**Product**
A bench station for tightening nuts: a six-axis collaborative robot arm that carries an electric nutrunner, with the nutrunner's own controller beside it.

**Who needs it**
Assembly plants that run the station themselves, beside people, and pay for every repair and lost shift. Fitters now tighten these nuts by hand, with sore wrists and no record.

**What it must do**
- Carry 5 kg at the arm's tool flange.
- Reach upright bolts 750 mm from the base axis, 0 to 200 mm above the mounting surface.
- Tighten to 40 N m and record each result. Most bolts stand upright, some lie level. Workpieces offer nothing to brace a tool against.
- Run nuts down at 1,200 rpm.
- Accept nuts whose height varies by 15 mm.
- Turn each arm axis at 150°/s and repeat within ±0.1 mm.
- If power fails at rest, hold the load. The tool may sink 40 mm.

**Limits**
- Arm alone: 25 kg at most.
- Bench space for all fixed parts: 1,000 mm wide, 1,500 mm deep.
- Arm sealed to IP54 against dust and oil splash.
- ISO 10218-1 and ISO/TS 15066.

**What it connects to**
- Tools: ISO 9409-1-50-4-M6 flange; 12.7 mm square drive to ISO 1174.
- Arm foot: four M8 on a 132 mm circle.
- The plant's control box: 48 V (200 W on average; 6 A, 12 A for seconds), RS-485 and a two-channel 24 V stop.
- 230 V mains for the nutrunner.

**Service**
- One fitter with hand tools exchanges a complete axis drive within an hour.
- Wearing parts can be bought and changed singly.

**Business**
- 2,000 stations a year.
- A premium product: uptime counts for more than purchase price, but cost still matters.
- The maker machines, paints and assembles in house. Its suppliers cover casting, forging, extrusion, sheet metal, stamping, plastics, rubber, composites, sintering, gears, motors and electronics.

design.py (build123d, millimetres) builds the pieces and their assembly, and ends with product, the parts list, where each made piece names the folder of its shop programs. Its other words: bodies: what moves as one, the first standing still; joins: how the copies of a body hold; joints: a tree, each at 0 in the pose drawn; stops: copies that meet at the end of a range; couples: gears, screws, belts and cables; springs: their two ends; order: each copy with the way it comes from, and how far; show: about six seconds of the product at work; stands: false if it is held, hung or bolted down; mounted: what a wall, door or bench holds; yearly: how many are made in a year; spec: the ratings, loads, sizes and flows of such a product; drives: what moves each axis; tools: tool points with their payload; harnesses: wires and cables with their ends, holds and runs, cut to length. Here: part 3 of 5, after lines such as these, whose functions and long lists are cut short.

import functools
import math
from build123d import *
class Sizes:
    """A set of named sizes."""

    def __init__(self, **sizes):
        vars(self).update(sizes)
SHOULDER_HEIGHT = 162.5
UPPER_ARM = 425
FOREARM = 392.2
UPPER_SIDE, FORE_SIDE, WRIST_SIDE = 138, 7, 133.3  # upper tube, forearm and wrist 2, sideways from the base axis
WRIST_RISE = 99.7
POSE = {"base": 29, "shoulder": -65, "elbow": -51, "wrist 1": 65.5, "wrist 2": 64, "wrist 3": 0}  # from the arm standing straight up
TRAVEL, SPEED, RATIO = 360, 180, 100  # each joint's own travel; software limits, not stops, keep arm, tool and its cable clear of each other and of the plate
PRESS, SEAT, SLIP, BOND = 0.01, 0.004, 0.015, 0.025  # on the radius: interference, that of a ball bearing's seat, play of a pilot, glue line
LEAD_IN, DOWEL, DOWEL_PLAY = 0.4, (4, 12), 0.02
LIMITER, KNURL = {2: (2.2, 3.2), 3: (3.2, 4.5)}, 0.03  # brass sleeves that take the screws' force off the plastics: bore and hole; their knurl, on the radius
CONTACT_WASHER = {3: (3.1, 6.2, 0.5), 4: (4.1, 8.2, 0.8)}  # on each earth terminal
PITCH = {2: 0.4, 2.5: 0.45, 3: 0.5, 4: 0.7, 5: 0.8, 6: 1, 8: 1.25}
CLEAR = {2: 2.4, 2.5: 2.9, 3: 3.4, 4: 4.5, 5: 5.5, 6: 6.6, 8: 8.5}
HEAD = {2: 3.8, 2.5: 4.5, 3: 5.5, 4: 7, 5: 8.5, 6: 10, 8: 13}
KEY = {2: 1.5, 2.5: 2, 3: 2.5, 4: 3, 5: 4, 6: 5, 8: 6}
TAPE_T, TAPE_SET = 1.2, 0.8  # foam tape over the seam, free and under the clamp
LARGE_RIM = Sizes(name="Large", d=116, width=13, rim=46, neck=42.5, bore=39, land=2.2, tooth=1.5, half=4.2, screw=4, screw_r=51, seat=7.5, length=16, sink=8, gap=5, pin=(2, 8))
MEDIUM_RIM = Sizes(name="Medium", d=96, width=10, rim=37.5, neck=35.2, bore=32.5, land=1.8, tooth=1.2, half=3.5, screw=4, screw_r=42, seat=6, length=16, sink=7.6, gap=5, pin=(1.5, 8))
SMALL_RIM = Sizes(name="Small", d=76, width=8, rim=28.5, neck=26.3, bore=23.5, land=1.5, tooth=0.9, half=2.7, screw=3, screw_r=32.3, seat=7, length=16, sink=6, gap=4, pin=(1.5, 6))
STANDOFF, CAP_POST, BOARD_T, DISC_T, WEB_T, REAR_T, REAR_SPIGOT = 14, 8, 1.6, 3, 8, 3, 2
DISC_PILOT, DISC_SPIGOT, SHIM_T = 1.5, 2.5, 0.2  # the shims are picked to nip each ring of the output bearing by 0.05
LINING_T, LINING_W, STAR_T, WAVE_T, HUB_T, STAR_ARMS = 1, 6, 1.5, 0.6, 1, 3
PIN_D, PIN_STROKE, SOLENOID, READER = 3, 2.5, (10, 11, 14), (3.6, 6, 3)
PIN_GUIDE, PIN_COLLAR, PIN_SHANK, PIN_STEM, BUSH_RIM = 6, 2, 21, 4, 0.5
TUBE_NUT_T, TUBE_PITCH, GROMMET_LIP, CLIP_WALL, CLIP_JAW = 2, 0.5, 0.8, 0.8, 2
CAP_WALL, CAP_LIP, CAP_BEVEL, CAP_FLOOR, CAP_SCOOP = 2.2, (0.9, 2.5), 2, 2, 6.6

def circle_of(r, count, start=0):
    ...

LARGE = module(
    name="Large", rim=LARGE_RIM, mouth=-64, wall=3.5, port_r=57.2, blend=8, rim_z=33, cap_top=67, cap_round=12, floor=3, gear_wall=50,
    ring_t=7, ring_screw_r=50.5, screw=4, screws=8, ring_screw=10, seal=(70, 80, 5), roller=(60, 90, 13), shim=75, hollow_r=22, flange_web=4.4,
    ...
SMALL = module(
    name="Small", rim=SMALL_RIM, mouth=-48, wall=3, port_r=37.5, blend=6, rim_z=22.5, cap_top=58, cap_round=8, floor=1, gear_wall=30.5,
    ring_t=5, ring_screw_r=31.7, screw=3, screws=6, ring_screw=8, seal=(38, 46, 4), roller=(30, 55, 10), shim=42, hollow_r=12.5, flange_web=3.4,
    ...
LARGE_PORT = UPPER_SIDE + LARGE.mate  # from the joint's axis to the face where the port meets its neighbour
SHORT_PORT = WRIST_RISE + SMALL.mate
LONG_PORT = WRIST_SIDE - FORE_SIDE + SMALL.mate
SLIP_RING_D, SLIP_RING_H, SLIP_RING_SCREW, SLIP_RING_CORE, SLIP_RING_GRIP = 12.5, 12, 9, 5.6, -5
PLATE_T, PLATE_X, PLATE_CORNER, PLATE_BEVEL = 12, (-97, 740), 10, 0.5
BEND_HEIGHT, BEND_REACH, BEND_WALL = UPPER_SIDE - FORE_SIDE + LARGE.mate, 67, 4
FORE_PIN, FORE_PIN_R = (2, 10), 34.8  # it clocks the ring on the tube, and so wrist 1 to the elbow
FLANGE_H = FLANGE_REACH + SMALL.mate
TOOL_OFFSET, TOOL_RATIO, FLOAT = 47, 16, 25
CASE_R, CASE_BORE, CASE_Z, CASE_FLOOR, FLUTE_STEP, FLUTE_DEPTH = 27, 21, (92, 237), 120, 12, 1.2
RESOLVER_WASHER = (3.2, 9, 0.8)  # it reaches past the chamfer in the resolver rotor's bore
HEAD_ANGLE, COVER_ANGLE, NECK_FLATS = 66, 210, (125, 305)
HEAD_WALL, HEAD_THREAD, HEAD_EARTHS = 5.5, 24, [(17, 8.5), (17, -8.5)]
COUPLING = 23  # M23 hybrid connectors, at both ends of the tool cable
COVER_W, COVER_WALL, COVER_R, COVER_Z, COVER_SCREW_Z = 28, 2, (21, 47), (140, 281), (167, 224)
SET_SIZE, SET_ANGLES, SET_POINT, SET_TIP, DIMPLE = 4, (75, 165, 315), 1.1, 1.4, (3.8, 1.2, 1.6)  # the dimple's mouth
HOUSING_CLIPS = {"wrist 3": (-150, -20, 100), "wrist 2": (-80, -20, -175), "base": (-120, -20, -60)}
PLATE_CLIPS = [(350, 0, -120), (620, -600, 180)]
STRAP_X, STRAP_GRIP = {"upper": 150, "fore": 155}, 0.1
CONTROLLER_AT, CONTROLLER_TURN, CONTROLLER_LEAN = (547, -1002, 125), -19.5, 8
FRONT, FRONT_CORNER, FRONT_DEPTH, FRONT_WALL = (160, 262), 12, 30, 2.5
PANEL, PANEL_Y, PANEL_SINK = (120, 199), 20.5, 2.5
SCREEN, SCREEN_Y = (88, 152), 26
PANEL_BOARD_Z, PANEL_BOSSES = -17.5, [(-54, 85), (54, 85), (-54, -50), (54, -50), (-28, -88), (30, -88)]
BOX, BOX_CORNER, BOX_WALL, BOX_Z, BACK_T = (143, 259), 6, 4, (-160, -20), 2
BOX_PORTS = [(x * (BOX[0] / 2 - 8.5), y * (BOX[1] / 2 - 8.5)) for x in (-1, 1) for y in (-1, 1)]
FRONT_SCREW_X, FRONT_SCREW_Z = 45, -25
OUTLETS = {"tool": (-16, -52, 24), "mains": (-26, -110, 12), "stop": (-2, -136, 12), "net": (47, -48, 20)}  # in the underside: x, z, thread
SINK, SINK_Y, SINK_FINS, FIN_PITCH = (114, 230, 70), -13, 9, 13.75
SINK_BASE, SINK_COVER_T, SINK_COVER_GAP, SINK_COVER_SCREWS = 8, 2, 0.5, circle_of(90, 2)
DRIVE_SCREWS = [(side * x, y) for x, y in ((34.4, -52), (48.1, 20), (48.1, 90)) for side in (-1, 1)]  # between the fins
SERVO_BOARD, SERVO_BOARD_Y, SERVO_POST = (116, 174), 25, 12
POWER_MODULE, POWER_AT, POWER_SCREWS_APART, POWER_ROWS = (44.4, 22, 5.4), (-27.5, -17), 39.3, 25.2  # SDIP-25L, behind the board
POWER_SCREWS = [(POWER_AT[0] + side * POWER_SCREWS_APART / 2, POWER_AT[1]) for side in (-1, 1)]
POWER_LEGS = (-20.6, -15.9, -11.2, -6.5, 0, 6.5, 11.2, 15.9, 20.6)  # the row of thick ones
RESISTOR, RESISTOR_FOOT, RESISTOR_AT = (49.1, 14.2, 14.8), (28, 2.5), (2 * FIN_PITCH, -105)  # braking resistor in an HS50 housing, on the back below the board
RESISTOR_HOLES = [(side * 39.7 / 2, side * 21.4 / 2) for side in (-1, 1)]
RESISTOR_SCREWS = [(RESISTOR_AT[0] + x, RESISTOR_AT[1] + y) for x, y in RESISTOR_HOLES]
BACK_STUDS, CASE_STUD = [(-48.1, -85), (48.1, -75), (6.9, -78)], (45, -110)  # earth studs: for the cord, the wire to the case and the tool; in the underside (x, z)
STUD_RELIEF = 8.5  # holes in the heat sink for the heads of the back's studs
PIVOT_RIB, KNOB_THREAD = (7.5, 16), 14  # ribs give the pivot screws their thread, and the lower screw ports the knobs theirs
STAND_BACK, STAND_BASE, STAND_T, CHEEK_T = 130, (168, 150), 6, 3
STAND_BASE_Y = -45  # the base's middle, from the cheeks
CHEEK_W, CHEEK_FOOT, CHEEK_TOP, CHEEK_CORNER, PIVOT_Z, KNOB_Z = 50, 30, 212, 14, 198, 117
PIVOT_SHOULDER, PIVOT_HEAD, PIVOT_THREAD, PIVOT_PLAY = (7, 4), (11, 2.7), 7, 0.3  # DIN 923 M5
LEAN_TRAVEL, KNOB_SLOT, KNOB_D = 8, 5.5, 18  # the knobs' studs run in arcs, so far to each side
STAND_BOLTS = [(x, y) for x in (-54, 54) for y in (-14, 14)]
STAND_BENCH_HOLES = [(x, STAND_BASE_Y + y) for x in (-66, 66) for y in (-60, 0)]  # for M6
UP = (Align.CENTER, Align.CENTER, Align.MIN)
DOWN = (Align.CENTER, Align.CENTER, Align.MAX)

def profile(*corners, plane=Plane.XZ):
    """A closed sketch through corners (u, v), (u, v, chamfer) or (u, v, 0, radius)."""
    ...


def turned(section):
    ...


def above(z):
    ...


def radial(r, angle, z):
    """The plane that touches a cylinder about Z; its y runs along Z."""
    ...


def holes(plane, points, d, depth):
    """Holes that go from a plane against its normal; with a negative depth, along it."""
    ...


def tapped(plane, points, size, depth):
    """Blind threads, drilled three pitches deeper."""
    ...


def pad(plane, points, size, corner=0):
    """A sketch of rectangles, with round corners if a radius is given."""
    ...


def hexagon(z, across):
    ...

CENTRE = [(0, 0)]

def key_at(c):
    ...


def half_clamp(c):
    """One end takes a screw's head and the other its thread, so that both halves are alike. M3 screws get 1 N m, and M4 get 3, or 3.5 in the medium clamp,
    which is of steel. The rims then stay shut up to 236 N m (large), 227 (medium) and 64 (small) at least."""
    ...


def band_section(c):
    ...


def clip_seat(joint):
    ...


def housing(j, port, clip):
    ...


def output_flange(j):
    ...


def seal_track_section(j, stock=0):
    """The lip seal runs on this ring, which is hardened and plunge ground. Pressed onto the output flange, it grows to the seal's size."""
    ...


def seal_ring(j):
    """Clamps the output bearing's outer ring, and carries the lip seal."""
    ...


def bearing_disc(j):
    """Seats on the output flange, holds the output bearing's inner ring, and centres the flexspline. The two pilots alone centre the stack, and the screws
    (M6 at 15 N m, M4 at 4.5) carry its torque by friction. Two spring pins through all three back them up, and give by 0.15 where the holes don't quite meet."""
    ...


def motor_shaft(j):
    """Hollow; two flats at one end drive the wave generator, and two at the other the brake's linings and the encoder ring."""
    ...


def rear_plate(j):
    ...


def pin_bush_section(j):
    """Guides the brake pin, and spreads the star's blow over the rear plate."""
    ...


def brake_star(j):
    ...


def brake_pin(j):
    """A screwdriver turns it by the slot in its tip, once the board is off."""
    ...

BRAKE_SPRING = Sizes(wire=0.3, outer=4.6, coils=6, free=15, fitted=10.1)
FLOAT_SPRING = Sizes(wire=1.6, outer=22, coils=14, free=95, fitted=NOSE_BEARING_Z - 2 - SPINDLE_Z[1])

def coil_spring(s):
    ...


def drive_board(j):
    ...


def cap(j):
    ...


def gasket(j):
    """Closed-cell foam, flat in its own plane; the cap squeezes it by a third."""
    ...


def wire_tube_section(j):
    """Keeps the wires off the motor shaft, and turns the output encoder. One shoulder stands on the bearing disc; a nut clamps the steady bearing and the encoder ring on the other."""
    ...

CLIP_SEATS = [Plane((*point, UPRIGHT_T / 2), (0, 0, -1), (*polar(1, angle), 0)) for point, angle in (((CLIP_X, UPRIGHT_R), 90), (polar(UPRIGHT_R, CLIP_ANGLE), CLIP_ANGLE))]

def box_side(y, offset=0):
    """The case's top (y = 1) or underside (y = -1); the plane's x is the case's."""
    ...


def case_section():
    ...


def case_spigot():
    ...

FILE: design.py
def make_controller_case():
    with BuildPart() as case:
        extrude(case_section(), BOX_Z[1] - BOX_Z[0])
        extrude(pad(above(-FRONT_DEPTH), CENTRE, FRONT) - case_spigot(), FRONT_DEPTH, mode=Mode.SUBTRACT)
        tapped(above(BOX_Z[0]), BOX_PORTS, 4, -10)
        for y in (-1, 1):
            holes(box_side(y), [(x, -y * FRONT_SCREW_Z) for x in (-FRONT_SCREW_X, FRONT_SCREW_X)], 3, BOX_WALL)
        for x, z, thread in OUTLETS.values():
            holes(box_side(-1), [(x, z)], thread, BOX_WALL)
        holes(box_side(-1), [CASE_STUD], CLEAR[4], BOX_WALL)
        holes(Plane.YZ.offset(BOX[0] / 2), [CASE_PIVOT], 5, BOX[0])
        for side in (-1, 1):
            holes(Plane.YZ.offset(side * BOX[0] / 2), [CASE_KNOB], 5, side * KNOB_THREAD)
    return case.part


def make_controller_back():
    with BuildPart() as back:
        extrude(pad(Plane.XY, CENTRE, BOX, BOX_CORNER), BACK_T)
        holes(Plane.XY, BOX_PORTS + DRIVE_SCREWS + BACK_STUDS, CLEAR[4], -BACK_T)
        holes(Plane.XY, POWER_SCREWS + RESISTOR_SCREWS, CLEAR[3], -BACK_T)
    return back.part


def sink_outline():
    """Tapered fins on a base, whose face is at v = 0."""
    side = SINK[0] / 2
    fins = [((k - (SINK_FINS - 1) / 2) * FIN_PITCH + x, v) for k in range(SINK_FINS) for x, v in ((-2.5, -SINK_BASE), (-1.5, -SINK[2]), (1.5, -SINK[2]), (2.5, -SINK_BASE))]
    return [(-side, 0), (-side, -SINK_BASE), *fins[1:-1], (side, -SINK_BASE), (side, 0)]


def sink_side(x, offset=0):
    """The middle of the base's left (x = -1) or right edge; the plane's x runs along the fins."""
    return Plane((x * (SINK[0] / 2 + offset), SINK_Y, -SINK_BASE / 2 - 0.5), (0, 1, 0), (x, 0, 0))


def make_heat_sink():
    with BuildPart() as sink:
        extrude(profile(*sink_outline(), plane=Plane.XZ.offset(-SINK_Y)), SINK[1] / 2, both=True)
        holes(Plane.XY, DRIVE_SCREWS, CLEAR[4], SINK_BASE)
        holes(Plane.XY, BACK_STUDS, STUD_RELIEF, SINK_BASE)
        holes(Plane.XY, POWER_SCREWS + RESISTOR_SCREWS, 3, SINK_BASE)
        for x in (-1, 1):
            tapped(sink_side(x), SINK_COVER_SCREWS, 3, 6)
    return sink.part


def make_sink_cover():
    """A folded channel round the fins; the air rises through its open ends."""
    t, middle = SINK_COVER_T, Plane.XZ.offset(-SINK_Y)
    side, back, edge = SINK[0] / 2, -SINK[2] - t, -SINK_COVER_GAP
    with BuildPart() as cover:
        extrude(profile((-side - t, edge), (-side - t, back - t, 0, 2 * t), (side + t, back - t, 0, 2 * t), (side + t, edge), (side, edge), (side, back, 0, t), (-side, back, 0, t), (-side, edge), plane=middle),
                SINK[1] / 2, both=True)
        for x in (-1, 1):
            holes(sink_side(x), SINK_COVER_SCREWS, CLEAR[3], -t)
    return cover.part


def make_stand_base():
    with BuildPart() as base:
        extrude(pad(Plane.XY, [(0, STAND_BASE_Y)], STAND_BASE, 5), STAND_T)
        holes(Plane.XY, STAND_BOLTS, 5, -STAND_T)
        holes(Plane.XY, STAND_BENCH_HOLES, CLEAR[6], -STAND_T)
    return base.part


CHEEK_BOLTS = [(x - BOX[0] / 2, y) for x, y in STAND_BOLTS if x > 0]


def cheek_outline(plane):
    """The upright part of a cheek, with the pivot's hole and the arc for the knob; v counts from the underside of its foot."""
    top, pivot, arm = CHEEK_TOP - STAND_T, (0, PIVOT_Z - STAND_T), PIVOT_Z - KNOB_Z
    sweep = LEAN_TRAVEL - math.degrees((KNOB_SLOT - 5) / 2 / arm)
    with BuildSketch(plane) as outline:
        add(profile((-CHEEK_W / 2, 2 * CHEEK_T), (CHEEK_W / 2, 2 * CHEEK_T), (CHEEK_W / 2, top, 0, CHEEK_CORNER), (-CHEEK_W / 2, top, 0, CHEEK_CORNER), plane=Plane.XY))
        with Locations(pivot):
            Circle((PIVOT_SHOULDER[0] + PIVOT_PLAY) / 2, mode=Mode.SUBTRACT)
        with BuildLine(mode=Mode.PRIVATE) as arc:
            CenterArc(pivot, arm, -90 - sweep, 2 * sweep)
        SlotArc(arc.edge(), KNOB_SLOT, mode=Mode.SUBTRACT)
    return outline.sketch


def make_stand_cheek():
    """Its inner face is at x = 0, and its foot is folded in under the controller."""
    with BuildPart() as cheek:
        with BuildSketch(Plane.XZ):
            with Locations((-CHEEK_T, 2 * CHEEK_T)):
                Circle(2 * CHEEK_T)
                Circle(CHEEK_T, mode=Mode.SUBTRACT)
                Rectangle(2 * CHEEK_T, 2 * CHEEK_T, align=(Align.MIN, Align.MAX), mode=Mode.INTERSECT)
            with Locations((-CHEEK_FOOT, 0)):
                Rectangle(CHEEK_FOOT - CHEEK_T, CHEEK_T, align=Align.MIN)
        extrude(amount=CHEEK_W / 2, both=True)
        extrude(cheek_outline(Plane.YZ), CHEEK_T)
        holes(Plane.XY, CHEEK_BOLTS, CLEAR[5] + 0.5, -CHEEK_T)
    return cheek.part


def make_display():
    with BuildPart() as display:
        Box(SCREEN[0] + 10, SCREEN[1] + 10, 6, align=DOWN)
        extrude(pad(Plane.XY, CENTRE, (SCREEN[0] - 0.6, SCREEN[1] - 0.6), 1), FRONT_WALL - 0.5)
    return display.part


def servo_board_blank():
    """A key reaches the power module's screws through the two large holes."""
    with BuildPart() as board:
        extrude(pad(Plane.XY, [(0, SERVO_BOARD_Y)], SERVO_BOARD, 2), BOARD_T)
        holes(Plane.XY, DRIVE_SCREWS, 4.3, -BOARD_T)
        holes(Plane.XY, POWER_SCREWS, 7, -BOARD_T)
    return board.part


def make_servo_board():
    with BuildPart() as board:
        add(servo_board_blank())
        holes(Plane.XY, [(POWER_AT[0] + x, POWER_AT[1] - POWER_ROWS / 2) for x in POWER_LEGS], 1.5, -BOARD_T)
    return board.part


def make_servo_post():
    with BuildPart() as post:
        extrude(hexagon(0, 7), SERVO_POST)
        holes(Plane.XY, CENTRE, 4, -SERVO_POST)
    return post.part


def make_power_module():
    """Its cooling face is at z = 0. Each row of legs is drawn as one strip"""
    length, width, t = POWER_MODULE
    with BuildPart() as unit:
        extrude(profile((0, 0), (width / 2, 0), (width / 2, t / 2), (POWER_ROWS / 2 + 0.3, t / 2), (POWER_ROWS / 2 + 0.3, SERVO_POST), (POWER_ROWS / 2 - 0.3, SERVO_POST),
                        (POWER_ROWS / 2 - 0.3, t / 2 + 0.6), (width / 2, t / 2 + 0.6), (width / 2, t), (0, t), plane=Plane.YZ), length / 2, both=True)
        mirror(about=Plane.XZ)
        holes(Plane.XY, circle_of(POWER_SCREWS_APART / 2, 2), CLEAR[3], -t)
    return unit.part


def make_braking_resistor():
    """Its cooling face is at z = 0, and both leads leave one end. The housing's ribs are left off"""
    with BuildPart() as unit:
        Box(*RESISTOR, align=UP)
        Box(RESISTOR[0], *RESISTOR_FOOT, align=UP)
        holes(Plane.XY, RESISTOR_HOLES, 3.2, -RESISTOR_FOOT[1])
    return unit.part


def make_network_module():
    """Only the mouth of its socket is drawn"""
    with BuildPart() as unit:
        Box(19, 25, 18, align=UP)
        extrude(pad(above(18), CENTRE, (11.9, 8.3)), -1, mode=Mode.SUBTRACT)
    return unit.part


def make_panel_lamp():
    return turned(profile((0, 0), (2.5, 0), (2.5, -PANEL_BOARD_Z - 0.8, 0, 2), (0, -PANEL_BOARD_Z - 0.8)))


def usb_socket(size):
    with BuildPart() as socket:
        extrude(pad(Plane.XY, CENTRE, size, 0.8), -PANEL_BOARD_Z - PANEL_SINK)
        extrude(pad(above(6), CENTRE, (size[0] - 1.2, size[1] - 1.2)), 10, mode=Mode.SUBTRACT)
        extrude(pad(above(6), [(0, size[1] / 8)], (size[0] - 3, size[1] / 4)), 8)
    return socket.part


def make_power_switch():
    with BuildPart() as switch:
        Box(19.2, 13, 14, align=DOWN)
        Box(21, 15, 2, align=UP)
        extrude(profile((-8, 2), (8, 2), (8, 5), (0, 3.2), (-8, 3)), 5, both=True)
        for side in (-1, 1):
            extrude(profile((9.6 * side, -FRONT_WALL - 0.1), (10.1 * side, -FRONT_WALL - 0.1), (9.6 * side, -9)), 2.5, both=True)
    return switch.part


def make_knob():
    with BuildPart() as knob:
        revolve(profile((0, -10), (2.5, -10), (2.5, 0), (6, 0), (6, 3), (KNOB_D / 2, 3, 1), (KNOB_D / 2, 10, 2), (0, 10)), Axis.Z)
        holes(above(10), circle_of(KNOB_D / 2 + 1.5, 6), 6, 7)
    return knob.part


def gland(thread):
    with BuildPart() as body:
        revolve(profile((thread / 4, -8), (thread / 2, -8), (thread / 2, 5.5), (thread / 2 + 2.5, 5.5), (thread / 2 + 2.5, thread + 9, 0, 3), (thread / 4, thread + 9)), Axis.Z)
        extrude(hexagon(0, thread + 3), 3.5)
        holes(Plane.XY, CENTRE, thread / 2, -4)
    return body.part


def make_gland_nut():
    with BuildPart() as body:
        extrude(hexagon(0, 17), 5)
        holes(Plane.XY, CENTRE, 12, -5)
    return body.part

# ================================================================ standard parts
def cap_screw(d, length):
    with BuildPart() as screw:
        revolve(profile((0, -length), (d / 2, -length, 0.6 * PITCH[d]), (d / 2, 0), (HEAD[d] / 2, 0), (HEAD[d] / 2, d, d / 10), (0, d)), Axis.Z)
        extrude(hexagon(d, KEY[d]), -0.55 * d, mode=Mode.SUBTRACT)
    return screw.part


def button_screw(d, length):
    with BuildPart() as screw:
        revolve(profile((0, -length), (d / 2, -length, d / 8), (d / 2, 0), (0.95 * d, 0), (0.95 * d, 0.55 * d, 0, 0.45 * d), (0, 0.55 * d)), Axis.Z)
        extrude(hexagon(0.55 * d, round(1.25 * d) / 2), -0.35 * d, mode=Mode.SUBTRACT)
    return screw.part


def make_pivot_screw():
    """Its shoulder is drawn tight on the case and leaves the cheek free."""
    (d, length), (head, height) = PIVOT_SHOULDER, PIVOT_HEAD
    top = length + height
    with BuildPart() as screw:
        revolve(profile((0, -PIVOT_THREAD), (2.5, -PIVOT_THREAD, 0.6), (2.5, 0), (d / 2, 0), (d / 2, length), (head / 2, length), (head / 2, top, 0, 0.8), (0, top)), Axis.Z)
        extrude(pad(above(top), CENTRE, (head + 1, 1.2)), -1.3, mode=Mode.SUBTRACT)
    return screw.part


def make_panel_screw():
    return turned(profile((0, -9.5), (0.3, -9.5), (1.45, -7.2), (1.45, 0), (2.75, 0), (2.75, 2.4, 0, 1.1), (0, 2.4)))


def hex_bolt(d, length):
    with BuildPart() as bolt:
        revolve(profile((0, -length), (d / 2, -length, 0.6), (d / 2, 0), (0, 0)), Axis.Z)
        extrude(hexagon(0, HEAD[d]), 2 * d / 3)
    return bolt.part


def set_screw(d, length, tip):
    with BuildPart() as screw:
        revolve(profile((0, -length), (d / 2, -length, (d - tip) / 2), (d / 2, 0), (0, 0)), Axis.Z)
        extrude(hexagon(0, d / 2), -2, mode=Mode.SUBTRACT)
    return screw.part


def nut(d, across):
    with BuildPart() as body:
        extrude(hexagon(0, across), 0.8 * d)
        holes(Plane.XY, CENTRE, d, -d)
    return body.part


def standoff(length, stud):
    with BuildPart() as post:
        extrude(hexagon(0, 5.5), length)
        Cylinder(1.5, stud, align=DOWN)
        holes(above(length), CENTRE, 3, 6)
    return post.part


def dowel(d, length):
    return turned(profile((0, 0), (d / 2, 0, d / 10), (d / 2, length, d / 10), (0, length)))


def spring_pin(j):
    """As it sits in its hole; free, it is half a millimetre thicker."""
    (d, length), r = j.cup_dowel, j.cup_dowel_hole / 2 + PRESS
    with BuildPart() as pin:
        revolve(profile((r - d / 5, 0), (r, 0, d / 10), (r, length, d / 10), (r - d / 5, length)), Axis.Z)
        with PolarLocations(r, 1, 90 + 180 / j.screws):  # the slot lies in the line of the load
            Box(d, d / 8, length, align=UP, mode=Mode.SUBTRACT)
    return pin.part


def limiter(size, length):
    """Its knurl, drawn plain, lies in the plastic's wall at the upper end."""
    (bore, r), knurl = (d / 2 for d in LIMITER[size]), length - 1.5
    return turned(profile((bore, 0), (r - KNURL, 0), (r - KNURL, knurl - 0.2), (r + KNURL, knurl), (r + KNURL, length), (bore, length)))


def o_ring(bore, cord):
    with BuildPart() as ring:
        Torus((bore + cord) / 2, cord / 2)
    return ring.part


# ================================================================ the pieces that come in several sizes
def make_large_housing():
    return housing(LARGE, LARGE_PORT, "base")


def make_small_housing():
    return housing(SMALL, SHORT_PORT, "wrist 3")


def make_long_housing():
    return housing(SMALL, LONG_PORT, "wrist 2")


def make_large_output_flange():
    return output_flange(LARGE)


def make_small_output_flange():
    return output_flange(SMALL)


def make_large_seal_track():
    return turned(seal_track_section(LARGE))


def make_small_seal_track():
    return turned(seal_track_section(SMALL))


def make_large_seal_ring():
    return seal_ring(LARGE)


def make_small_seal_ring():
    return seal_ring(SMALL)


def make_large_bearing_disc():
    return bearing_disc(LARGE)


def make_small_bearing_disc():
    return bearing_disc(SMALL)


def make_large_motor_shaft():
    return motor_shaft(LARGE)


def make_small_motor_shaft():
    return motor_shaft(SMALL)


def make_large_rear_plate():
    return rear_plate(LARGE)


def make_small_rear_plate():
    return rear_plate(SMALL)


def make_large_wire_tube():
    return turned(wire_tube_section(LARGE))


def make_small_wire_tube():
    return turned(wire_tube_section(SMALL))


def make_large_brake_star():
    return brake_star(LARGE)


def make_small_brake_star():
    return brake_star(SMALL)


def make_large_drive_board():
    return drive_board(LARGE)


def make_small_drive_board():
    return drive_board(SMALL)


def make_large_cap():
    return cap(LARGE)


def make_small_cap():
    return cap(SMALL)


def make_large_gasket():
    return gasket(LARGE)


def make_small_gasket():
    return gasket(SMALL)


def make_large_clamp():
    return half_clamp(LARGE_RIM)


def make_medium_clamp():
    return half_clamp(MEDIUM_RIM)


def make_small_clamp():
    return half_clamp(SMALL_RIM)


def make_large_band():
    return turned(band_section(LARGE_RIM))


def make_medium_band():
    return turned(band_section(MEDIUM_RIM))


def make_small_band():
    return turned(band_section(SMALL_RIM))


def make_large_brake_pin():
    return brake_pin(LARGE)


def make_small_brake_pin():
    return brake_pin(SMALL)


def make_large_pin_bush():
    return turned(pin_bush_section(LARGE))


def make_small_pin_bush():
    return turned(pin_bush_section(SMALL))


def make_brake_spring():
    return coil_spring(BRAKE_SPRING)


def make_float_spring():
    return coil_spring(FLOAT_SPRING)


# ================================================================ where the links stand
FLIP = Rot(180, 0, 0)


def beside(distance):
    """From a housing to the output of the joint that is clamped to its side port."""
    return Location(Plane((distance, 0, 0), (0, 0, 1), (1, 0, 0)))


def spin(angle):
    return Rot(0, 0, angle)


def lift(z):
    return Pos(0, 0, z)


HOUSING, OUTPUT = {}, {}  # each joint's frame, on its housing's side and on its output's
FOOT = lift(PLATE_T) * spin(180)
OUTPUT["base"] = FOOT * lift(SHOULDER_HEIGHT)
HOUSING["base"] = OUTPUT["base"] * spin(POSE["base"])
OUTPUT["shoulder"] = HOUSING["base"] * beside(UPPER_SIDE)
HOUSING["shoulder"] = OUTPUT["shoulder"] * spin(POSE["shoulder"])
UPPER = HOUSING["shoulder"] * beside(LARGE_PORT)
HOUSING["elbow"] = HOUSING["shoulder"] * Pos(UPPER_ARM, 0, 0) * spin(180)
OUTPUT["elbow"] = HOUSING["elbow"] * spin(180 + POSE["elbow"])
BEND = OUTPUT["elbow"] * lift(FORE_SIDE - UPPER_SIDE)
FORE = BEND * beside(BEND_REACH)
HOUSING["wrist 1"] = BEND * Pos(FOREARM, 0, 0) * Rot(0, 180, 0)
OUTPUT["wrist 1"] = HOUSING["wrist 1"] * spin(180 + POSE["wrist 1"])
HOUSING["wrist 2"] = OUTPUT["wrist 1"] * beside(WRIST_SIDE - FORE_SIDE).inverse()
OUTPUT["wrist 2"] = HOUSING["wrist 2"] * spin(180 + POSE["wrist 2"])
HOUSING["wrist 3"] = OUTPUT["wrist 2"] * beside(WRIST_RISE).inverse()
OUTPUT["wrist 3"] = HOUSING["wrist 3"] * spin(180 + POSE["wrist 3"])
FLANGE = OUTPUT["wrist 3"] * lift(SMALL.mate) * FLIP
UPRIGHT = FLANGE * lift(FLANGE_H)
TOOL = UPRIGHT * Location(Plane((0, 0, TOOL_OFFSET), (0, 0, 1), (1, 0, 0)))
CABLE_HEAD = TOOL * spin(HEAD_ANGLE)
COVER = TOOL * Location(radial(0, COVER_ANGLE, 0))
CLIPS = [UPRIGHT * Location(seat) for seat in CLIP_SEATS]
CLIPS += [HOUSING[joint] * Location(clip_seat(joint)) * spin(turn) for joint, (_, _, turn) in HOUSING_CLIPS.items()] + [Pos(x, y, PLATE_T) * spin(turn) for x, y, turn in PLATE_CLIPS]
CLIP_BODIES = {"clip": "tool", "upper clip": "tool", "wrist 3": "wrist 2 link", "wrist 2": "wrist 1 link", "base": "shoulder link", "plate": "bench", "stand": "bench"}
UPPER_STRAP = HOUSING["shoulder"] * beside(STRAP_X["upper"]) * spin(-85) * FLIP
FORE_STRAP = BEND * beside(STRAP_X["fore"]) * spin(-130) * FLIP
STAND = Pos(*CONTROLLER_AT[:2], 0) * spin(CONTROLLER_TURN) * Pos(0, STAND_BACK, 0)
CONTROLLER = Pos(*CONTROLLER_AT) * spin(CONTROLLER_TURN) * Rot(90 - CONTROLLER_LEAN, 0, 0) * Pos(0, FRONT[1] / 2, 0)
OUTLET = {name: CONTROLLER * Location(box_side(-1)) * Pos(x, z, 0) for name, (x, z, _) in OUTLETS.items()}
CASE_EARTH = CONTROLLER * Location(box_side(-1, -BOX_WALL)) * Pos(*CASE_STUD) * FLIP


def at(frame, *point):
    return [round(v, 4) for v in (frame * Pos(*point)).position]


def way(frame, x=0, y=0, z=0):
    return [round(v, 7) for v in ((frame * Pos(x, y, z)).position - frame.position).normalized()]


CASE_PIVOT, CASE_KNOB = (tuple(at(CONTROLLER.inverse() * STAND, 0, 0, z)[1:]) for z in (PIVOT_Z, KNOB_Z))

# ================================================================ list of pieces
# Socket cap screws are of class 12.9. Screws, set screws, brake pins and standoffs in arm and nutrunner are set with medium threadlocker, which also seals the gears' grease in.
# It would crack PC-ABS: the screws of caps, side cover and rating plate get none. They have a nylon patch, and are drawn up on brass sleeves (M3 0.4 N m, M2 0.15).
# Earth screws go in dry, on faces that are left bare, each on a serrated conical washer that keeps its force as the lug settles.
# Wave washers and conical washers are drawn flat, at their fitted height
PIECES = {}
AL, CAST, STEEL, TOUGH = "aluminium 6061-T6", "aluminium A356", "steel C45", "alloy steel 42CrMo4"  # castings and forgings are treated to T6 before they are machined
GREY, BLUE, BRIGHT, DARK = "#7b7b7d paint", "#a5cde3 plastic", "aluminium", "#45464b plastic"


def made(name, material, finish, **more):
    PIECES[name] = {"folder": name.lower().replace(" ", "_"), "material": material, "finish": finish, **more}


def bought(name, title, material=None, finish=None, grams=None, **more):
    PIECES[name] = {"bought": title, **{k: v for k, v in (("material", material), ("finish", finish), ("grams", grams)) if v}, **more}


def thread(d, z0, z1, xy=(0, 0), male=False, pitch=None):
    return {"male": male, "d": d, "pitch": pitch or PITCH[d], "from": [*xy, z0], "to": [*xy, z1]}


for c in (LARGE_RIM, MEDIUM_RIM, SMALL_RIM):
    made(f"{c.name} clamp", *(("structural steel S355", "zinc steel") if c is MEDIUM_RIM else (AL, BRIGHT)))
    made(f"{c.name} band", "rubber NBR", "black rubber")
    bought(f"{c.name} seam tape", f"closed-cell EPDM foam tape {2 * c.land - 0.2:g} x {TAPE_T}, self-adhesive", "foam", "black rubber", round(c.d / 500, 1))
    bought(f"{c.name} clamp screw", f"ISO4762 M{c.screw}x{c.length}")
    bought(f"{c.name} key pin", "ISO2338 {}x{}".format(*c.pin))
for j, torque, amps, grams in ((LARGE, 1.4, 8, (210, 84, 122, 173, 127, 179, 110, 124, 12, 32, 7, 2.7, 1.9, 2.5, 2.1, 3.5, 1.1, 1.2, 0.7, 0.3)),
                               (SMALL, 0.25, 1.5, (45, 18, 26, 71, 49, 40, 43, 33, 5, 23, 3.7, 1.1, 0.7, 1.1, 1.2, 2.3, 0.5, 0.6, 0.2, 0.1))):
    gear = (f"strain wave reducer, high-torque cup component set {j.gear}, 100 to 1, " + "{} N m on average, {} repeated, {} momentary, ".format(*j.gear_limits)
            + f"cup tapped M{j.cup_screw[0]} and drilled for two spring pins, wave generator bored {2 * j.shaft_r:g}")
    motor = f"frameless torque motor {2 * j.stator_r} x {j.stack}, bore {2 * j.rotor_r}, {torque} N m at {amps} A, wound for 3000 rpm at 48 V"
    roller = "crossed roller bearing {} x {} x {}, split outer ring".format(*j.roller)
    made(f"{j.name} housing", CAST, GREY)
    made(f"{j.name} output flange", "aluminium 7075-T6", BRIGHT)
    made(f"{j.name} seal track", "stainless steel 420", "ground steel")
    made(f"{j.name} seal ring", AL, BRIGHT)
    made(f"{j.name} bearing disc", STEEL, "blackened steel")
    made(f"{j.name} motor shaft", STEEL, "steel")
    made(f"{j.name} rear plate", AL, BRIGHT)
    made(f"{j.name} wire tube", "stainless steel 304", "stainless steel")
    made(f"{j.name} brake star", STEEL, "blackened steel")
    made(f"{j.name} brake pin", "bolt steel 23MnB4", "steel")
    made(f"{j.name} pin bush", TOUGH, "steel")
    made(f"{j.name} drive board", "FR4", "green")
    made(f"{j.name} cap", "PC-ABS", BLUE)
    made(f"{j.name} gasket", "foam", "black rubber")
    bought(f"{j.name} circular spline", gear, "cast iron", "grey steel", grams[0])
    bought(f"{j.name} flexspline", gear, "alloy steel", "bright steel", grams[1], threads=[thread(j.cup_screw[0], j.cup_z, j.cup_z + j.boss[2], xy) for xy in j.cup_screws])
    bought(f"{j.name} wave generator", gear, "bearing steel", "bright steel", grams[2])
    bought(f"{j.name} output bearing outer", roller, "bearing steel", "ground steel", grams[3])
    bought(f"{j.name} output bearing inner", roller, "bearing steel", "ground steel", grams[4])
    bought(f"{j.name} stator", motor, "laminated silicon steel", "steel", grams[5])
    bought(f"{j.name} windings", motor, "copper, potted", "copper", grams[6])
    bought(f"{j.name} rotor", motor, "steel ring with neodymium magnets", "nickel", grams[7])
    bought(f"{j.name} lip seal", "radial shaft seal {} x {} x {}, NBR".format(*j.seal), "rubber NBR", "black rubber", grams[8])
    bought(f"{j.name} motor encoder ring", f"magnetic encoder ring, axial track {2 * j.track_r[1]:g}, incremental", "steel", "blackened steel", grams[9])
    bought(f"{j.name} output encoder ring", f"magnetic encoder ring, axial track {2 * j.track_r[0]:g}, absolute 19 bit", "steel", "blackened steel", grams[10])
    bought(f"{j.name} bearing wave washer", f"wave spring washer for a {j.ball[1]} mm bearing seat, free height 1.5", "spring steel", "steel", round(j.r / 60, 1), flexible=True)
    bought(f"{j.name} disc spring", f"disc spring {2 * (j.shaft_r + LINING_W):g} x {2 * j.shaft_r + 0.1:g} x {j.disc_spring.t}, free height {j.disc_spring.free}, {j.disc_spring.newtons} N", "spring steel", "steel", grams[11],
           flexible=True)
    bought(f"{j.name} circlip", f"shaft circlip DIN 471 {j.clip.d} x {j.clip.t}, groove {j.clip.groove} x {j.clip.t + 0.1:g}", "spring steel", "blackened steel", grams[12])
    bought(f"{j.name} inner shim", f"shim ring {j.roller[0]} x {j.shim} x {SHIM_T}, steel, DIN 988", "steel", "steel", grams[13])
    bought(f"{j.name} outer shim", f"bearing shim ring {j.roller[1] - 10} x {j.roller[1]} x {SHIM_T}, steel", "steel", "steel", grams[14])
    bought(f"{j.name} friction washer", f"steel-backed dry friction washer {2 * j.shaft_r:g} x {2 * (j.shaft_r + LINING_W):g} x {LINING_T} with two flats, friction 0.35", "steel with a sintered lining", "bronze", grams[15])
    bought(f"{j.name} cup dowel", "slotted spring pin ISO 8752 {} x {}, heavy duty".format(*j.cup_dowel), "spring steel", "oiled spring steel", grams[16])
    bought(f"{j.name} tube nut", f"thin panel nut M{j.steady[0]} x {TUBE_PITCH}, {j.steady[0] + 2} across flats, brass", "brass", "nickel", grams[17],
           threads=[thread(j.steady[0], j.track_z, j.track_z + TUBE_NUT_T, pitch=TUBE_PITCH)])
    bought(f"{j.name} bus grommet", f"gripping grommet for a {j.board_hole} mm hole, bore {j.bus_d}", "rubber EPDM", "black rubber", grams[18])
    bought(f"{j.name} edge bush", f"push-in grommet for a {j.tube[0] - 2 * j.tube[1]} mm bore", "rubber EPDM", "black rubber", grams[19])
    bought(f"{j.name} edge clip", f"push-on edge clip for a {REAR_T} mm plate and a {j.clip_d} mm bundle", "PA6", "black plastic", 0.1)
    for role, size in (("ring", (j.screw, j.ring_screw)), ("spline", (j.screw, j.spline_screw)), ("cup", j.cup_screw)):
        bought(f"{j.name} {role} screw", "ISO4762 M{}x{}".format(*size))
for ring, share in (("inner", 0.35), ("outer", 0.65)):
    bought(f"Small motor bearing {ring}", "BEARING 6803")
    for name, number, size, grams in (("Large motor", "6806", LARGE.ball, 24), ("Large steady", "6702", LARGE.steady, 3.4), ("Small steady", "MR128", SMALL.steady, 1)):
        bought(f"{name} bearing {ring}", "sealed ball bearing {}-2RS, {} x {} x {}".format(number, *size), "bearing steel", "ground steel", round(share * grams, 1))
    for j, number, grams in ((LARGE, "F6806", 26), (SMALL, "F6803", 8)):
        bought(f"{j.name} front bearing {ring}", "flanged sealed ball bearing {}-2RS, {} x {} x {}, flange {} x {}".format(number, *j.ball, *j.ball_flange), "bearing steel", "ground steel", round(share * grams, 1))
made("Long housing", CAST, GREY)
made("Brake spring", "spring steel", "steel")
SOLENOID_UNIT, SLIP_RING_UNIT = f"pull solenoid for board mounting, 12 V 1.5 W, continuous, stroke {PIN_STROKE}, plunger tapped M2, with a flat against turning", "capsule slip ring 12.5, 4 ways, 2 A"
bought("Solenoid", SOLENOID_UNIT, "steel", "zinc steel", 9)
bought("Plunger", SOLENOID_UNIT, "steel", "steel", 0.6, threads=[thread(2, 0, 4.5)])
bought("Encoder reader", "magnetic encoder read head for board mounting, 3.3 V, SPI", "epoxy", "black plastic", 0.2)
bought("Board standoff", f"male-female hexagon standoff M3 x {STANDOFF} + 8, 5.5 across flats, steel", "steel", "zinc steel", 2.9, threads=[thread(3, 0, -8, male=True), thread(3, STANDOFF, STANDOFF - 6)])
bought("Cap standoff", f"male-female hexagon standoff M3 x {CAP_POST} + 6, 5.5 across flats, steel", "steel", "zinc steel", 1.6, threads=[thread(3, 0, -6, male=True), thread(3, CAP_POST, CAP_POST - 6)])
bought("Cap screw", "ISO7380 M3x6")
LIMITERS = {"Cap sleeve": (3, CAP_FLOOR), "Trim sleeve": (3, COVER_WALL), "Plate sleeve": (2, COVER_WALL), "Cover sleeve": (3, COVER_R[1] - CASE_R)}
for name, (size, length) in LIMITERS.items():
    bought(name, "knurled brass compression limiter {} x {} x {}".format(*LIMITER[size], length), "brass", "brass", round(0.0075 * size ** 2 * length, 2))
for name, size in (("Tool earth washer", 3), ("Earth washer", 4)):
    bought(name, "serrated conical spring lock washer M{}, NF E 25-511, {} x {} x {}, free height {:g}".format(size, *CONTACT_WASHER[size], CONTACT_WASHER[size][2] + 0.4), "spring steel", "zinc steel",
           0.1 if size == 3 else 0.25, flexible=True)
bought("Slip ring O ring", "ORING 4.4x1")
bought("Slip ring", SLIP_RING_UNIT, "plastic", "black plastic", 4, threads=[thread(2, 0, 3.5, xy) for xy in circle_of(SLIP_RING_SCREW, 2, 90)])
bought("Slip ring rotor", SLIP_RING_UNIT, "plastic", "black plastic", 2)
bought("Board screw", "ISO4762 M2x5")

made("Plate", "aluminium 5052-H32", "white paint")
for name in ("Foot", "Upper tube", "Upper flare", "Forearm tube", "Forearm flare", "Forearm end", "Tool flange", "Bracket shelf", "Sleeve"):
    made(name, AL, BRIGHT)
made("Elbow bend", CAST, GREY)
made("Sensor body", "aluminium 7075-T6", BRIGHT)
made("Tool board", "FR4", "green")
bought("Foot bolt", "ISO4762 M8x35")
bought("Foot dowel", "ISO2338 8x16")
bought("Forearm pin", "ISO2338 {}x{}".format(*FORE_PIN))
bought("Foot earth screw", "ISO7380 M4x6")
bought("Cable earth screw", "ISO7380 M4x8")
bought("Foot gland", "GLAND M16", finish="black plastic")
bought("Sensor screw", "ISO4762 M5x16")
bought("Flange O ring", "ORING 65x1.5")
bought("Gauge foil", "strain gauge foil, eight 1000 ohm half bridges, with leads", "polyimide", "#c8862a plastic", 0.3)
bought("Tool socket", "M8 panel socket, 8 pins, with leads and cap", "brass", "nickel", 6, threads=[thread(8, 0, -4, male=True, pitch=0.5)])

made("Bracket upright", AL, "#26262a paint")
made("Tool nose", STEEL, "#3f3d3e paint")
made("Gear case", STEEL, "#66625f paint")
made("Transducer", TOUGH, "steel")
made("Motor case", "aluminium 6063-T6", BRIGHT)
made("Tool top", AL, "#26262e paint")
made("Lens", "PC", "#2f6bff plastic")
made("Narrow lens", "PC", "#2f6bff plastic")
made("Rating plate", "aluminium 5052-H32", "black paint")
made("Head neck", AL, "nickel")
made("Cable head", AL, "nickel")
made("Head lid", "stainless steel 304", "stainless steel")
made("Side cover", "PC-ABS", "black plastic")
for name in ("Tool shaft", "Drive shaft", "Spindle", "Anvil"):
    made(name, TOUGH, "steel")
made("Float spring", "spring steel", "steel")
GEARBOX, SERVO, RESOLVER = "planetary gearbox set 42, two stages, 16 to 1, 50 N m", "frameless AC servo motor 42 x 68, 200 V, 0.9 N m at 7.2 A, peak 3.2 at 26 A, 26500 rpm unloaded", "frameless resolver, size 08"
bought("Ring gear", GEARBOX, "alloy steel", "steel", 190)
bought("Planet carrier", GEARBOX, "alloy steel", "steel", 75)
bought("Sun gear", GEARBOX, "alloy steel", "steel", 16)
bought("Tool stator", SERVO, "laminated silicon steel and copper", "copper", 400)
bought("Tool rotor", SERVO, "steel ring with neodymium magnets", "nickel", 105)
bought("Resolver stator", RESOLVER, "steel", "steel", 18)
bought("Resolver rotor", RESOLVER, "steel", "copper", 5)
bought("Resolver washer", "large plain washer {} x {} x {}, steel".format(*RESOLVER_WASHER), "steel", "zinc steel", 0.35)
bought("Resolver screw", "ISO7380 M3x8")
bought("Lamp ring", "flexible LED ring 34, blue, 24 V, 0.5 W, with leads", "polyimide", "white plastic", 2)
bought("Torque gauge", "strain gauge torque bridge, 350 ohm, with leads", "polyimide", "#c8862a plastic", 0.3, flexible=True)
bought("Amplifier", "potted strain gauge amplifier module with tool memory and two sockets, 24 V", "epoxy", "black plastic", 8)
for name, title in (("Tool motor bearing", "BEARING 608"), ("Shaft bearing", "BEARING 6001")):
    bought(f"{name} inner", title)
    bought(f"{name} outer", title)
bought("Tool wave washer", "wave spring washer for a 22 mm bearing seat, free height 1.5", "spring steel", "steel", 0.5, flexible=True)
bought("Torque dowel", "hardened dowel pin {} m6 x {}, steel, ISO 8734".format(*DOWEL), "hardened steel, 60 HRC", "ground steel", 1.2)
bought("Anvil pin", "hardened dowel pin 5 m6 x 22, steel, ISO 8734", "hardened steel, 60 HRC", "ground steel", 3.4)
bought("Spring washer", "support washer 12 x 22 x 2", "steel", "steel", 4)
bought("Spindle bush", "sintered bronze bush 24 x 28 x 30", "sintered bronze", "bronze", 33)
bought("Impact socket", "impact socket 24 mm, 1/2 inch drive", "alloy steel", "#403e3f paint", 170)
HYBRID = "hybrid insert with 4 power pins for 630 V 28 A and, behind a barrier, 13 for signals, earth pin bonded to the shell"
bought("Head socket", f"M23 panel socket with potted leads, {HYBRID}", "brass", "nickel", 55, threads=[thread(HEAD_THREAD, 0, -5, male=True, pitch=1), thread(COUPLING, 10, 20, male=True, pitch=1)])
bought("Head plug", f"M23 cable plug with screen clamp and boot, {HYBRID}", "brass", "nickel", 125, threads=[thread(COUPLING, 0, 10, pitch=1)])
bought("Plug boot", PIECES["Head plug"]["bought"], "rubber NBR", "black rubber", 9)
bought("Trim plug", "rubber blanking plug for a 4 mm hole", "rubber EPDM", "black rubber", 0.1)
SET_LENGTHS = {"Set screw": 5, "Top set screw": 6}
for name, length in SET_LENGTHS.items():
    bought(name, f"cone point set screw M{SET_SIZE} x {length}, steel, ISO 4027", "alloy steel", "blackened steel", 0.3, threads=[thread(SET_SIZE, 0, (SET_SIZE - SET_TIP) / 2 - length, male=True)])
bought("Cable clip", "nylon P-clip for 10 mm cable", "PA6", "black plastic", 2)
bought("Upper strap", "cable strap with eye, for 86 mm tube", "PA6", "black plastic", 4, flexible=True)
bought("Forearm strap", "cable strap with eye, for 74 mm tube", "PA6", "black plastic", 4, flexible=True)
for name, title in {"Flange screw": "ISO4762 M6x12", "Flange dowel": "ISO2338 6x12", "Shelf screw": "ISO4762 M5x25", "Tool bolt": "ISO4017 M6x35", "Transducer screw": "ISO4762 M4x12", "Gear screw": "ISO4762 M3x35",
                    "Tool washer": "ISO7089 M6", "Neck lock screw": "ISO4026 M3x10", "Grub screw": "ISO4026 M3x6", "Plate screw": "ISO4762 M2x5", "Trim screw": "ISO4762 M3x6",
                    "Plate nut": "ISO4032 M2", "Trim nut": "ISO4032 M3",
                    "Lid screw": "ISO7380 M2.5x6", "Cover screw": "ISO7380 M3x25", "Clip screw": "ISO7380 M4x8",
                    "Tool earth screw": "ISO7380 M3x6", "Socket pin": "ISO2338 3x24", "Spindle O ring": "ORING 22x2", "Socket O ring": "ORING 24x2.5"}.items():
    bought(name, title)

made("Controller front", "PC-ABS V0", DARK)
made("Keypad", "silicone", "#e4e4e8 plastic")
made("Panel board", "FR4", "green")
made("Servo board", "FR4", "green")
made("Controller case", "aluminium 6063-T6", "#38383c paint")
made("Controller back", "aluminium 5052-H32", "#38383c paint")
made("Heat sink", "aluminium 6063-T6", "black paint")
made("Sink cover", "aluminium 5052-H32", "black paint")
made("Stand base", "mild steel S235", "black paint")
made("Stand cheek", "mild steel S235", "black paint")
bought("Display", "7 inch touch display module with serial interface, 5 V", "glass", "#dde4f2 plastic", 160)
bought("Power module", "STGIPS20K60 three-phase IGBT module, 600 V, 18 A, 40 A in pulses, set on thermal paste", "epoxy", "black plastic", 13)
bought("Braking resistor", "wirewound resistor in an aluminium housing, 33 ohm, 50 W, 100 J in a pulse, with 600 V leads, set on thermal paste", "aluminium", BRIGHT, 30)
bought("Network module", "serial to Ethernet module for board mounting, 3.3 V, with upright RJ45 socket", "steel", "nickel", 12)
bought("Servo post", f"female hexagon standoff M4 x {SERVO_POST}, 7 across flats, steel", "steel", "zinc steel", 3, threads=[thread(4, 0, SERVO_POST)])
bought("Green lamp", "LED 5 mm on a spacer, green", "epoxy", "#35d07a plastic", 0.5)
bought("Blue lamp", "LED 5 mm on a spacer, blue", "epoxy", "#3d7bff plastic", 0.5)
bought("Red lamp", "LED 5 mm on a spacer, red, smoked", "epoxy", "#5c5058 plastic", 0.5)
bought("USB socket", "USB-A socket, upright, for board mounting", "steel", "nickel", 2)
bought("Mini USB socket", "mini USB socket, upright, for board mounting", "steel", "nickel", 1)
bought("Power switch", "rectangular rocker switch 21 x 15, cut-out 19.2 x 13, 2-pole, 250 V 10 A", "PA6", "black plastic", 5)
bought("Controller socket", f"M23 panel socket with potted leads, {HYBRID}", "aluminium", "nickel", 45, threads=[thread(24, 0, -5, male=True, pitch=1), thread(COUPLING, 8, 18, male=True, pitch=1)])
bought("Controller plug", f"M23 cable plug with screen clamp, {HYBRID}", "aluminium", "nickel", 90, threads=[thread(COUPLING, 0, 10, pitch=1)])
bought("Network socket", "RJ45 panel coupler, M20", "PA6", "black plastic", 12, threads=[thread(20, 0, -14, male=True, pitch=1)])
bought("Mains gland", "GLAND M12", finish="black plastic")
bought("Stop gland", "GLAND M12", finish="black plastic")
bought("Gland nut", "lock nut M12 x 1.5 for a gland", "PA6", "black plastic", 0.8, threads=[thread(12, 0, 5, pitch=1.5)])
bought("Pivot screw", f"slotted pan head shoulder screw DIN 923, M5 x {PIVOT_SHOULDER[1]}", "steel", "blackened steel", 4, threads=[thread(5, 0, -PIVOT_THREAD, male=True)])
bought("Knob", f"low star knob {KNOB_D} with stud M5 x 10", "PA6", "black plastic", 5, threads=[thread(5, 0, -10, male=True)])
for name, title in {"Front screw": "ISO7380 M3x6", "Panel screw": "TAPPING 2.9x9.5", "Back screw": "ISO7380 M4x10", "Drive screw": "ISO4762 M4x16", "Earth screw": "ISO7380 M4x16", "Earth nut": "ISO4032 M4",
                    "Servo board screw": "ISO7380 M4x6", "Power module screw": "ISO4762 M3x14", "Resistor screw": "ISO4762 M3x12", "Sink cover screw": "ISO7380 M3x6", "Stand bolt": "ISO7380 M5x8"}.items():
    bought(name, title)

# ================================================================ copies, joins, joints and order of assembly
PLACES, BODIES = {}, {"bench": []}
JOINS, JOINTS, COUPLES, DRIVES, STOPS, SPRINGS, ORDER = [], [], [], [], [], [], []


def place(piece, body, frame, points=CENTRE):
    """Adds a copy at each point of a frame, and gives their names."""
    names = []
    for point in points:
        PLACES.setdefault(piece, []).append(frame * Pos(*point))
        names.append(f"{piece}-{len(PLACES[piece])}")
    BODIES.setdefault(body, []).extend(names)
    return names


def put(names, side=None, travel=40):
    return {"put": names, **({"from": side, "travel": travel} if side else {})}


def group(name, *steps):
    ORDER.append({"group": name, "steps": list(steps)})
    return [f"@{name}"]


def join(how, *pairs):
    JOINS.extend([a, b, how] for some, others in pairs for a in some for b in others)


def hinge(name, on, moves, frame, z=0, **more):
    JOINTS.append({"name": name, "type": "hinge", "on": on, "moves": moves, "at": at(frame, 0, 0, z), "axis": way(frame, z=1), **more})


def close_clamp(c, body, frame):
    """Sealing tape, two half clamps, their screws and the rubber band, at a mating face."""
    ORDER.append({"put": place(f"{c.name} seam tape", body, frame), "in_place": "wound"})
    sides = (frame, frame * spin(180))
    halves = [place(f"{c.name} clamp", body, side) for side in sides]
    ORDER.extend(put(half, way(side, y=1), c.d / 2 + 10) for half, side in zip(halves, sides))
    for side in sides:
        ORDER.append(put(place(f"{c.name} clamp screw", body, side * Pos(c.screw_r, c.seat, 0) * Rot(-90, 0, 0)), way(side, y=1), 45))
    band = place(f"{c.name} band", body, frame)
    ORDER.append({"put": band, "in_place": "opened"})
    return halves[0] + halves[1]


def key_pin(c, body, frame, toothed):
    """The step that bonds the clocking pin into a toothed rim, which lies above the frame."""
    pin = place(f"{c.name} key pin", body, frame * lift(-c.tooth - c.pin[1] / 2), key_at(c))
    join("glue", (pin, toothed))
    return put(pin, way(frame, z=-1), 10)


def flare_set(name, piece, c, body, frame, tube):
    """A flare that is bonded to a tube, and its group with the clocking pin."""
    ring = place(piece, body, frame)
    join("glue", (ring, tube))
    return ring, group(name, put(ring), key_pin(c, body, frame, ring))

def build_joint(name, j, housing_piece, near, far, housing_on_near):
    """One joint module, built aside. near and far are the links on its two sides."""
    case, out, motor, pin = *((near, far) if housing_on_near else (far, near)), f"{name} rotor", f"{name} brake pin"
    h, o = HOUSING[name], OUTPUT[name]
    top, bottom, long = way(h, z=1), way(h, z=-1), 2.4 * j.r

    def part(piece, body, z=0, points=CENTRE, turn=Rot()):
        return place(f"{j.name} {piece}", body, (o if body == out else h) * lift(z) * turn, points)

    shell, stack, coils, plate = place(housing_piece, case, h), part("stator", case), part("windings", case), part("rear plate", case)
    shaft, magnets, cam = part("motor shaft", motor), part("rotor", motor), part("wave generator", motor)
    inner, outer = [[part(f"{which} bearing {ring}", body, z) for which, z in (("front", j.front_z), ("motor", j.rear_z))] for ring, body in (("inner", motor), ("outer", case))]
    rotor_set = group(f"{name} rotor", put(shaft), put(magnets, top), put(inner[0] + outer[0], bottom), put(inner[1] + outer[1], top))

    flange, ring, seal, tube, cup = part("output flange", out), part("seal ring", case), part("lip seal", case), part("wire tube", out), part("flexspline", out)
    roller_in, roller_out = part("output bearing inner", out), part("output bearing outer", case)
    seal_set = group(f"{name} seal", put(ring), put(seal, bottom, 15))
    disc, dowels, lip, track = part("bearing disc", out), part("cup dowel", out, j.hollow_z, j.cup_dowels), part("edge bush", out), part("seal track", out)
    keepers = [p for k, p in enumerate(j.cup_screws) if -k % (j.screws // 2) < 2]  # their heads overlap the spring pins, which are pressed in once the other screws are tight
    disc_set = group(f"{name} disc", put(disc), put(tube, top, 30))
    output_set = group(f"{name} output", put(flange), put(track, top), put(seal_set, top), put(roller_in + roller_out, top), put(part("inner shim", out, j.disc_z), top), put(disc_set, top))
    bush, clip = part("pin bush", case, points=[j.pin_at]), part("edge clip", case)
    plate_set = group(f"{name} rear plate", put(plate), put(bush, top, 10), put(clip, way(h, x=1), 10))

    on_board, on_pin = h * lift(j.board_top), h * spin(j.pin_angle) * Pos(j.pin_r, 0, 0)
    tip = j.star_z + STAR_T + 0.5 - PIN_GUIDE
    board, readers = part("drive board", case, j.board_z), place("Encoder reader", case, h * lift(j.board_z - READER[2]), [(-r, 0) for r in j.track_r])
    coil, plunger = place("Solenoid", case, on_pin * lift(j.board_top)), place("Plunger", pin, on_pin * lift(j.board_top + 0.4 + PIN_STROKE))
    catch, spring = place(f"{j.name} brake pin", pin, on_pin * lift(tip)), place("Brake spring", case, on_pin * lift(j.board_top - BRAKE_SPRING.fitted))
    steps, grommet = [put(board), put(readers, bottom, 10), put(coil + plunger, top, 20), put(spring, bottom, 15), put(catch, bottom, 25)], None
    if name == "wrist 3":
        capsule, core, grip = place("Slip ring", case, on_board), place("Slip ring rotor", out, o * lift(j.board_top)), place("Slip ring O ring", out, o * lift(j.board_top + SLIP_RING_GRIP))
        steps += [put(capsule + core, top, 25), put(place("Board screw", case, h * lift(j.board_z) * FLIP, circle_of(SLIP_RING_SCREW, 2, 90)), bottom, 15), {"put": grip, "in_place": "opened"}]
        join("press", (grip, tube + core))
    else:
        grommet = part("bus grommet", case)
        steps.append(put(grommet, top, 10))
    board_set = group(f"{name} board", *steps)

    # The cup is meshed with the circular spline on the bench, and both are eased over the cam while the rotor is turned by hand. The gear is run and checked
    # before the output goes on. Circlips, the tube's nut and screws hold all that wears, so the joint comes apart again in the same steps.
    star, lining = part("brake star", f"{name} brake star", j.star_z), part("friction washer", motor, j.star_z + STAR_T)
    steady = part("steady bearing inner", out, j.steady_z) + part("steady bearing outer", motor, j.steady_z)  # its seals also keep the gear's grease from brake and board
    whole = group(
        f"{name} joint", put(shell), put(stack + coils, top, long), put(rotor_set, top, long),
        put(part("bearing wave washer", case, j.rear_z + j.ball[2]), top), put(plate_set, top, 50), put(place("Board standoff", case, h * lift(j.deck), j.posts), top),
        put(cam, bottom, long), {"put": part("circlip", motor, j.spline_z - j.clip.t), "in_place": "opened"}, put(part("circular spline", case) + cup, bottom, long),
        put(part("spline screw", case, j.spline_z, circle_of(j.spline_screw_r, j.spline_screws), FLIP), bottom, long), put(part("outer shim", case, j.disc_z), bottom), put(output_set, bottom, long + 10),
        put(part("ring screw", case, j.mouth + j.screw, circle_of(j.ring_screw_r, j.screws, 180 / j.screws), FLIP), bottom),
        put(part("cup screw", out, j.hollow_z, [p for p in j.cup_screws if p not in keepers], FLIP), bottom), put(dowels, bottom),
        put(part("cup screw", out, j.hollow_z, keepers, FLIP), bottom), put(lip, bottom), key_pin(j.rim, out, o * lift(j.mate), flange),
        put(part("friction washer", motor, j.star_z - LINING_T), top), put(star, top), put(lining, top),
        put(part("disc spring", motor, j.encoder_z - j.disc_spring.fitted), top), put(part("motor encoder ring", motor), top), {"put": part("circlip", motor, j.clip_z), "in_place": "opened"},
        put(steady, top), put(part("output encoder ring", out), top), put(part("tube nut", out), top), put(board_set, top), put(place("Cap standoff", case, on_board, j.posts), top))
    join("glue", (stack, shell), (magnets, shaft), (tube, disc))
    join("press", (inner[0] + inner[1] + cam, shaft), (outer[0], shell), (seal, ring), (roller_in + track, flange), (dowels, flange + disc + cup), (bush, plate), (lip, tube))
    join("solder", (readers + coil, board))
    join("clamp", (clip, plate))

    hinge(name, near, far, h, j.roller_z, range=[-TRAVEL - POSE[name], TRAVEL - POSE[name]])
    hinge(motor, case, motor, h, j.stack_z)
    COUPLES.append({"follows": motor, "drive": name, "ratio": -RATIO if housing_on_near else RATIO, "between": cam + cup, "unit": True})
    # Rated is the lesser of the gear's limit on average torque and the motor's steady torque through a gear of 75% efficiency; the peak is the limit that the drive board sets.
    DRIVES.append({"joint": name, "by": stack + magnets, "rated": j.rated, "peak": j.peak, "speed": SPEED, "brake": True})
    # The brake is drawn released: without power, the spring drops the pin's collar between the star's arms, and the star slips between its dry linings
    # until the rotor stands. Each stack is tried before the board goes on, and its disc spring picked to slip at 2.2 to 2.8 N m (small 0.3 to 0.36).
    hinge(f"{name} brake star", motor, f"{name} brake star", h, j.star_z + STAR_T / 2, holds_by=lining + star)
    JOINTS.append({"name": pin, "type": "slide", "on": case, "moves": pin, "at": at(on_pin, 0, 0, j.board_top + 6), "axis": bottom, "range": [0, PIN_STROKE]})
    DRIVES.append({"joint": pin, "by": coil + plunger, "rated": 1, "peak": 2, "speed": 200})
    STOPS.extend({"joint": pin, "at": end, "between": plunger + coil} for end in (0, PIN_STROKE))
    SPRINGS.append({"copy": spring[0], "from": [pin, at(on_pin, 0, 0, j.board_top - BRAKE_SPRING.fitted)], "to": [case, at(on_pin, 0, 0, j.board_top)]})
    return Sizes(name=name, j=j, whole=whole, case=case, out=out, housing=shell, flange=flange, board=board[0], windings=coils[0], clip=clip[0], grommet=grommet, frame=h, mate=o * lift(j.mate))


def connect(c, body, frame, names, side, toothed, recessed):
    """Sets the next link on a connection, and clamps it."""
    ORDER.append(put(names, way(frame, z=side), 30))
    join("clamp", (close_clamp(c, body, frame), toothed + recessed))


def earth_screw(piece, size, body, frame, points=CENTRE):
    """The steps that set a conical washer and its screw on a lug, whose upper face is the frame."""
    lock = place("Tool earth washer" if size == 3 else "Earth washer", body, frame, points)
    return put(lock, way(frame, z=1)), put(place(piece, body, frame * lift(CONTACT_WASHER[size][2]), points), way(frame, z=1))
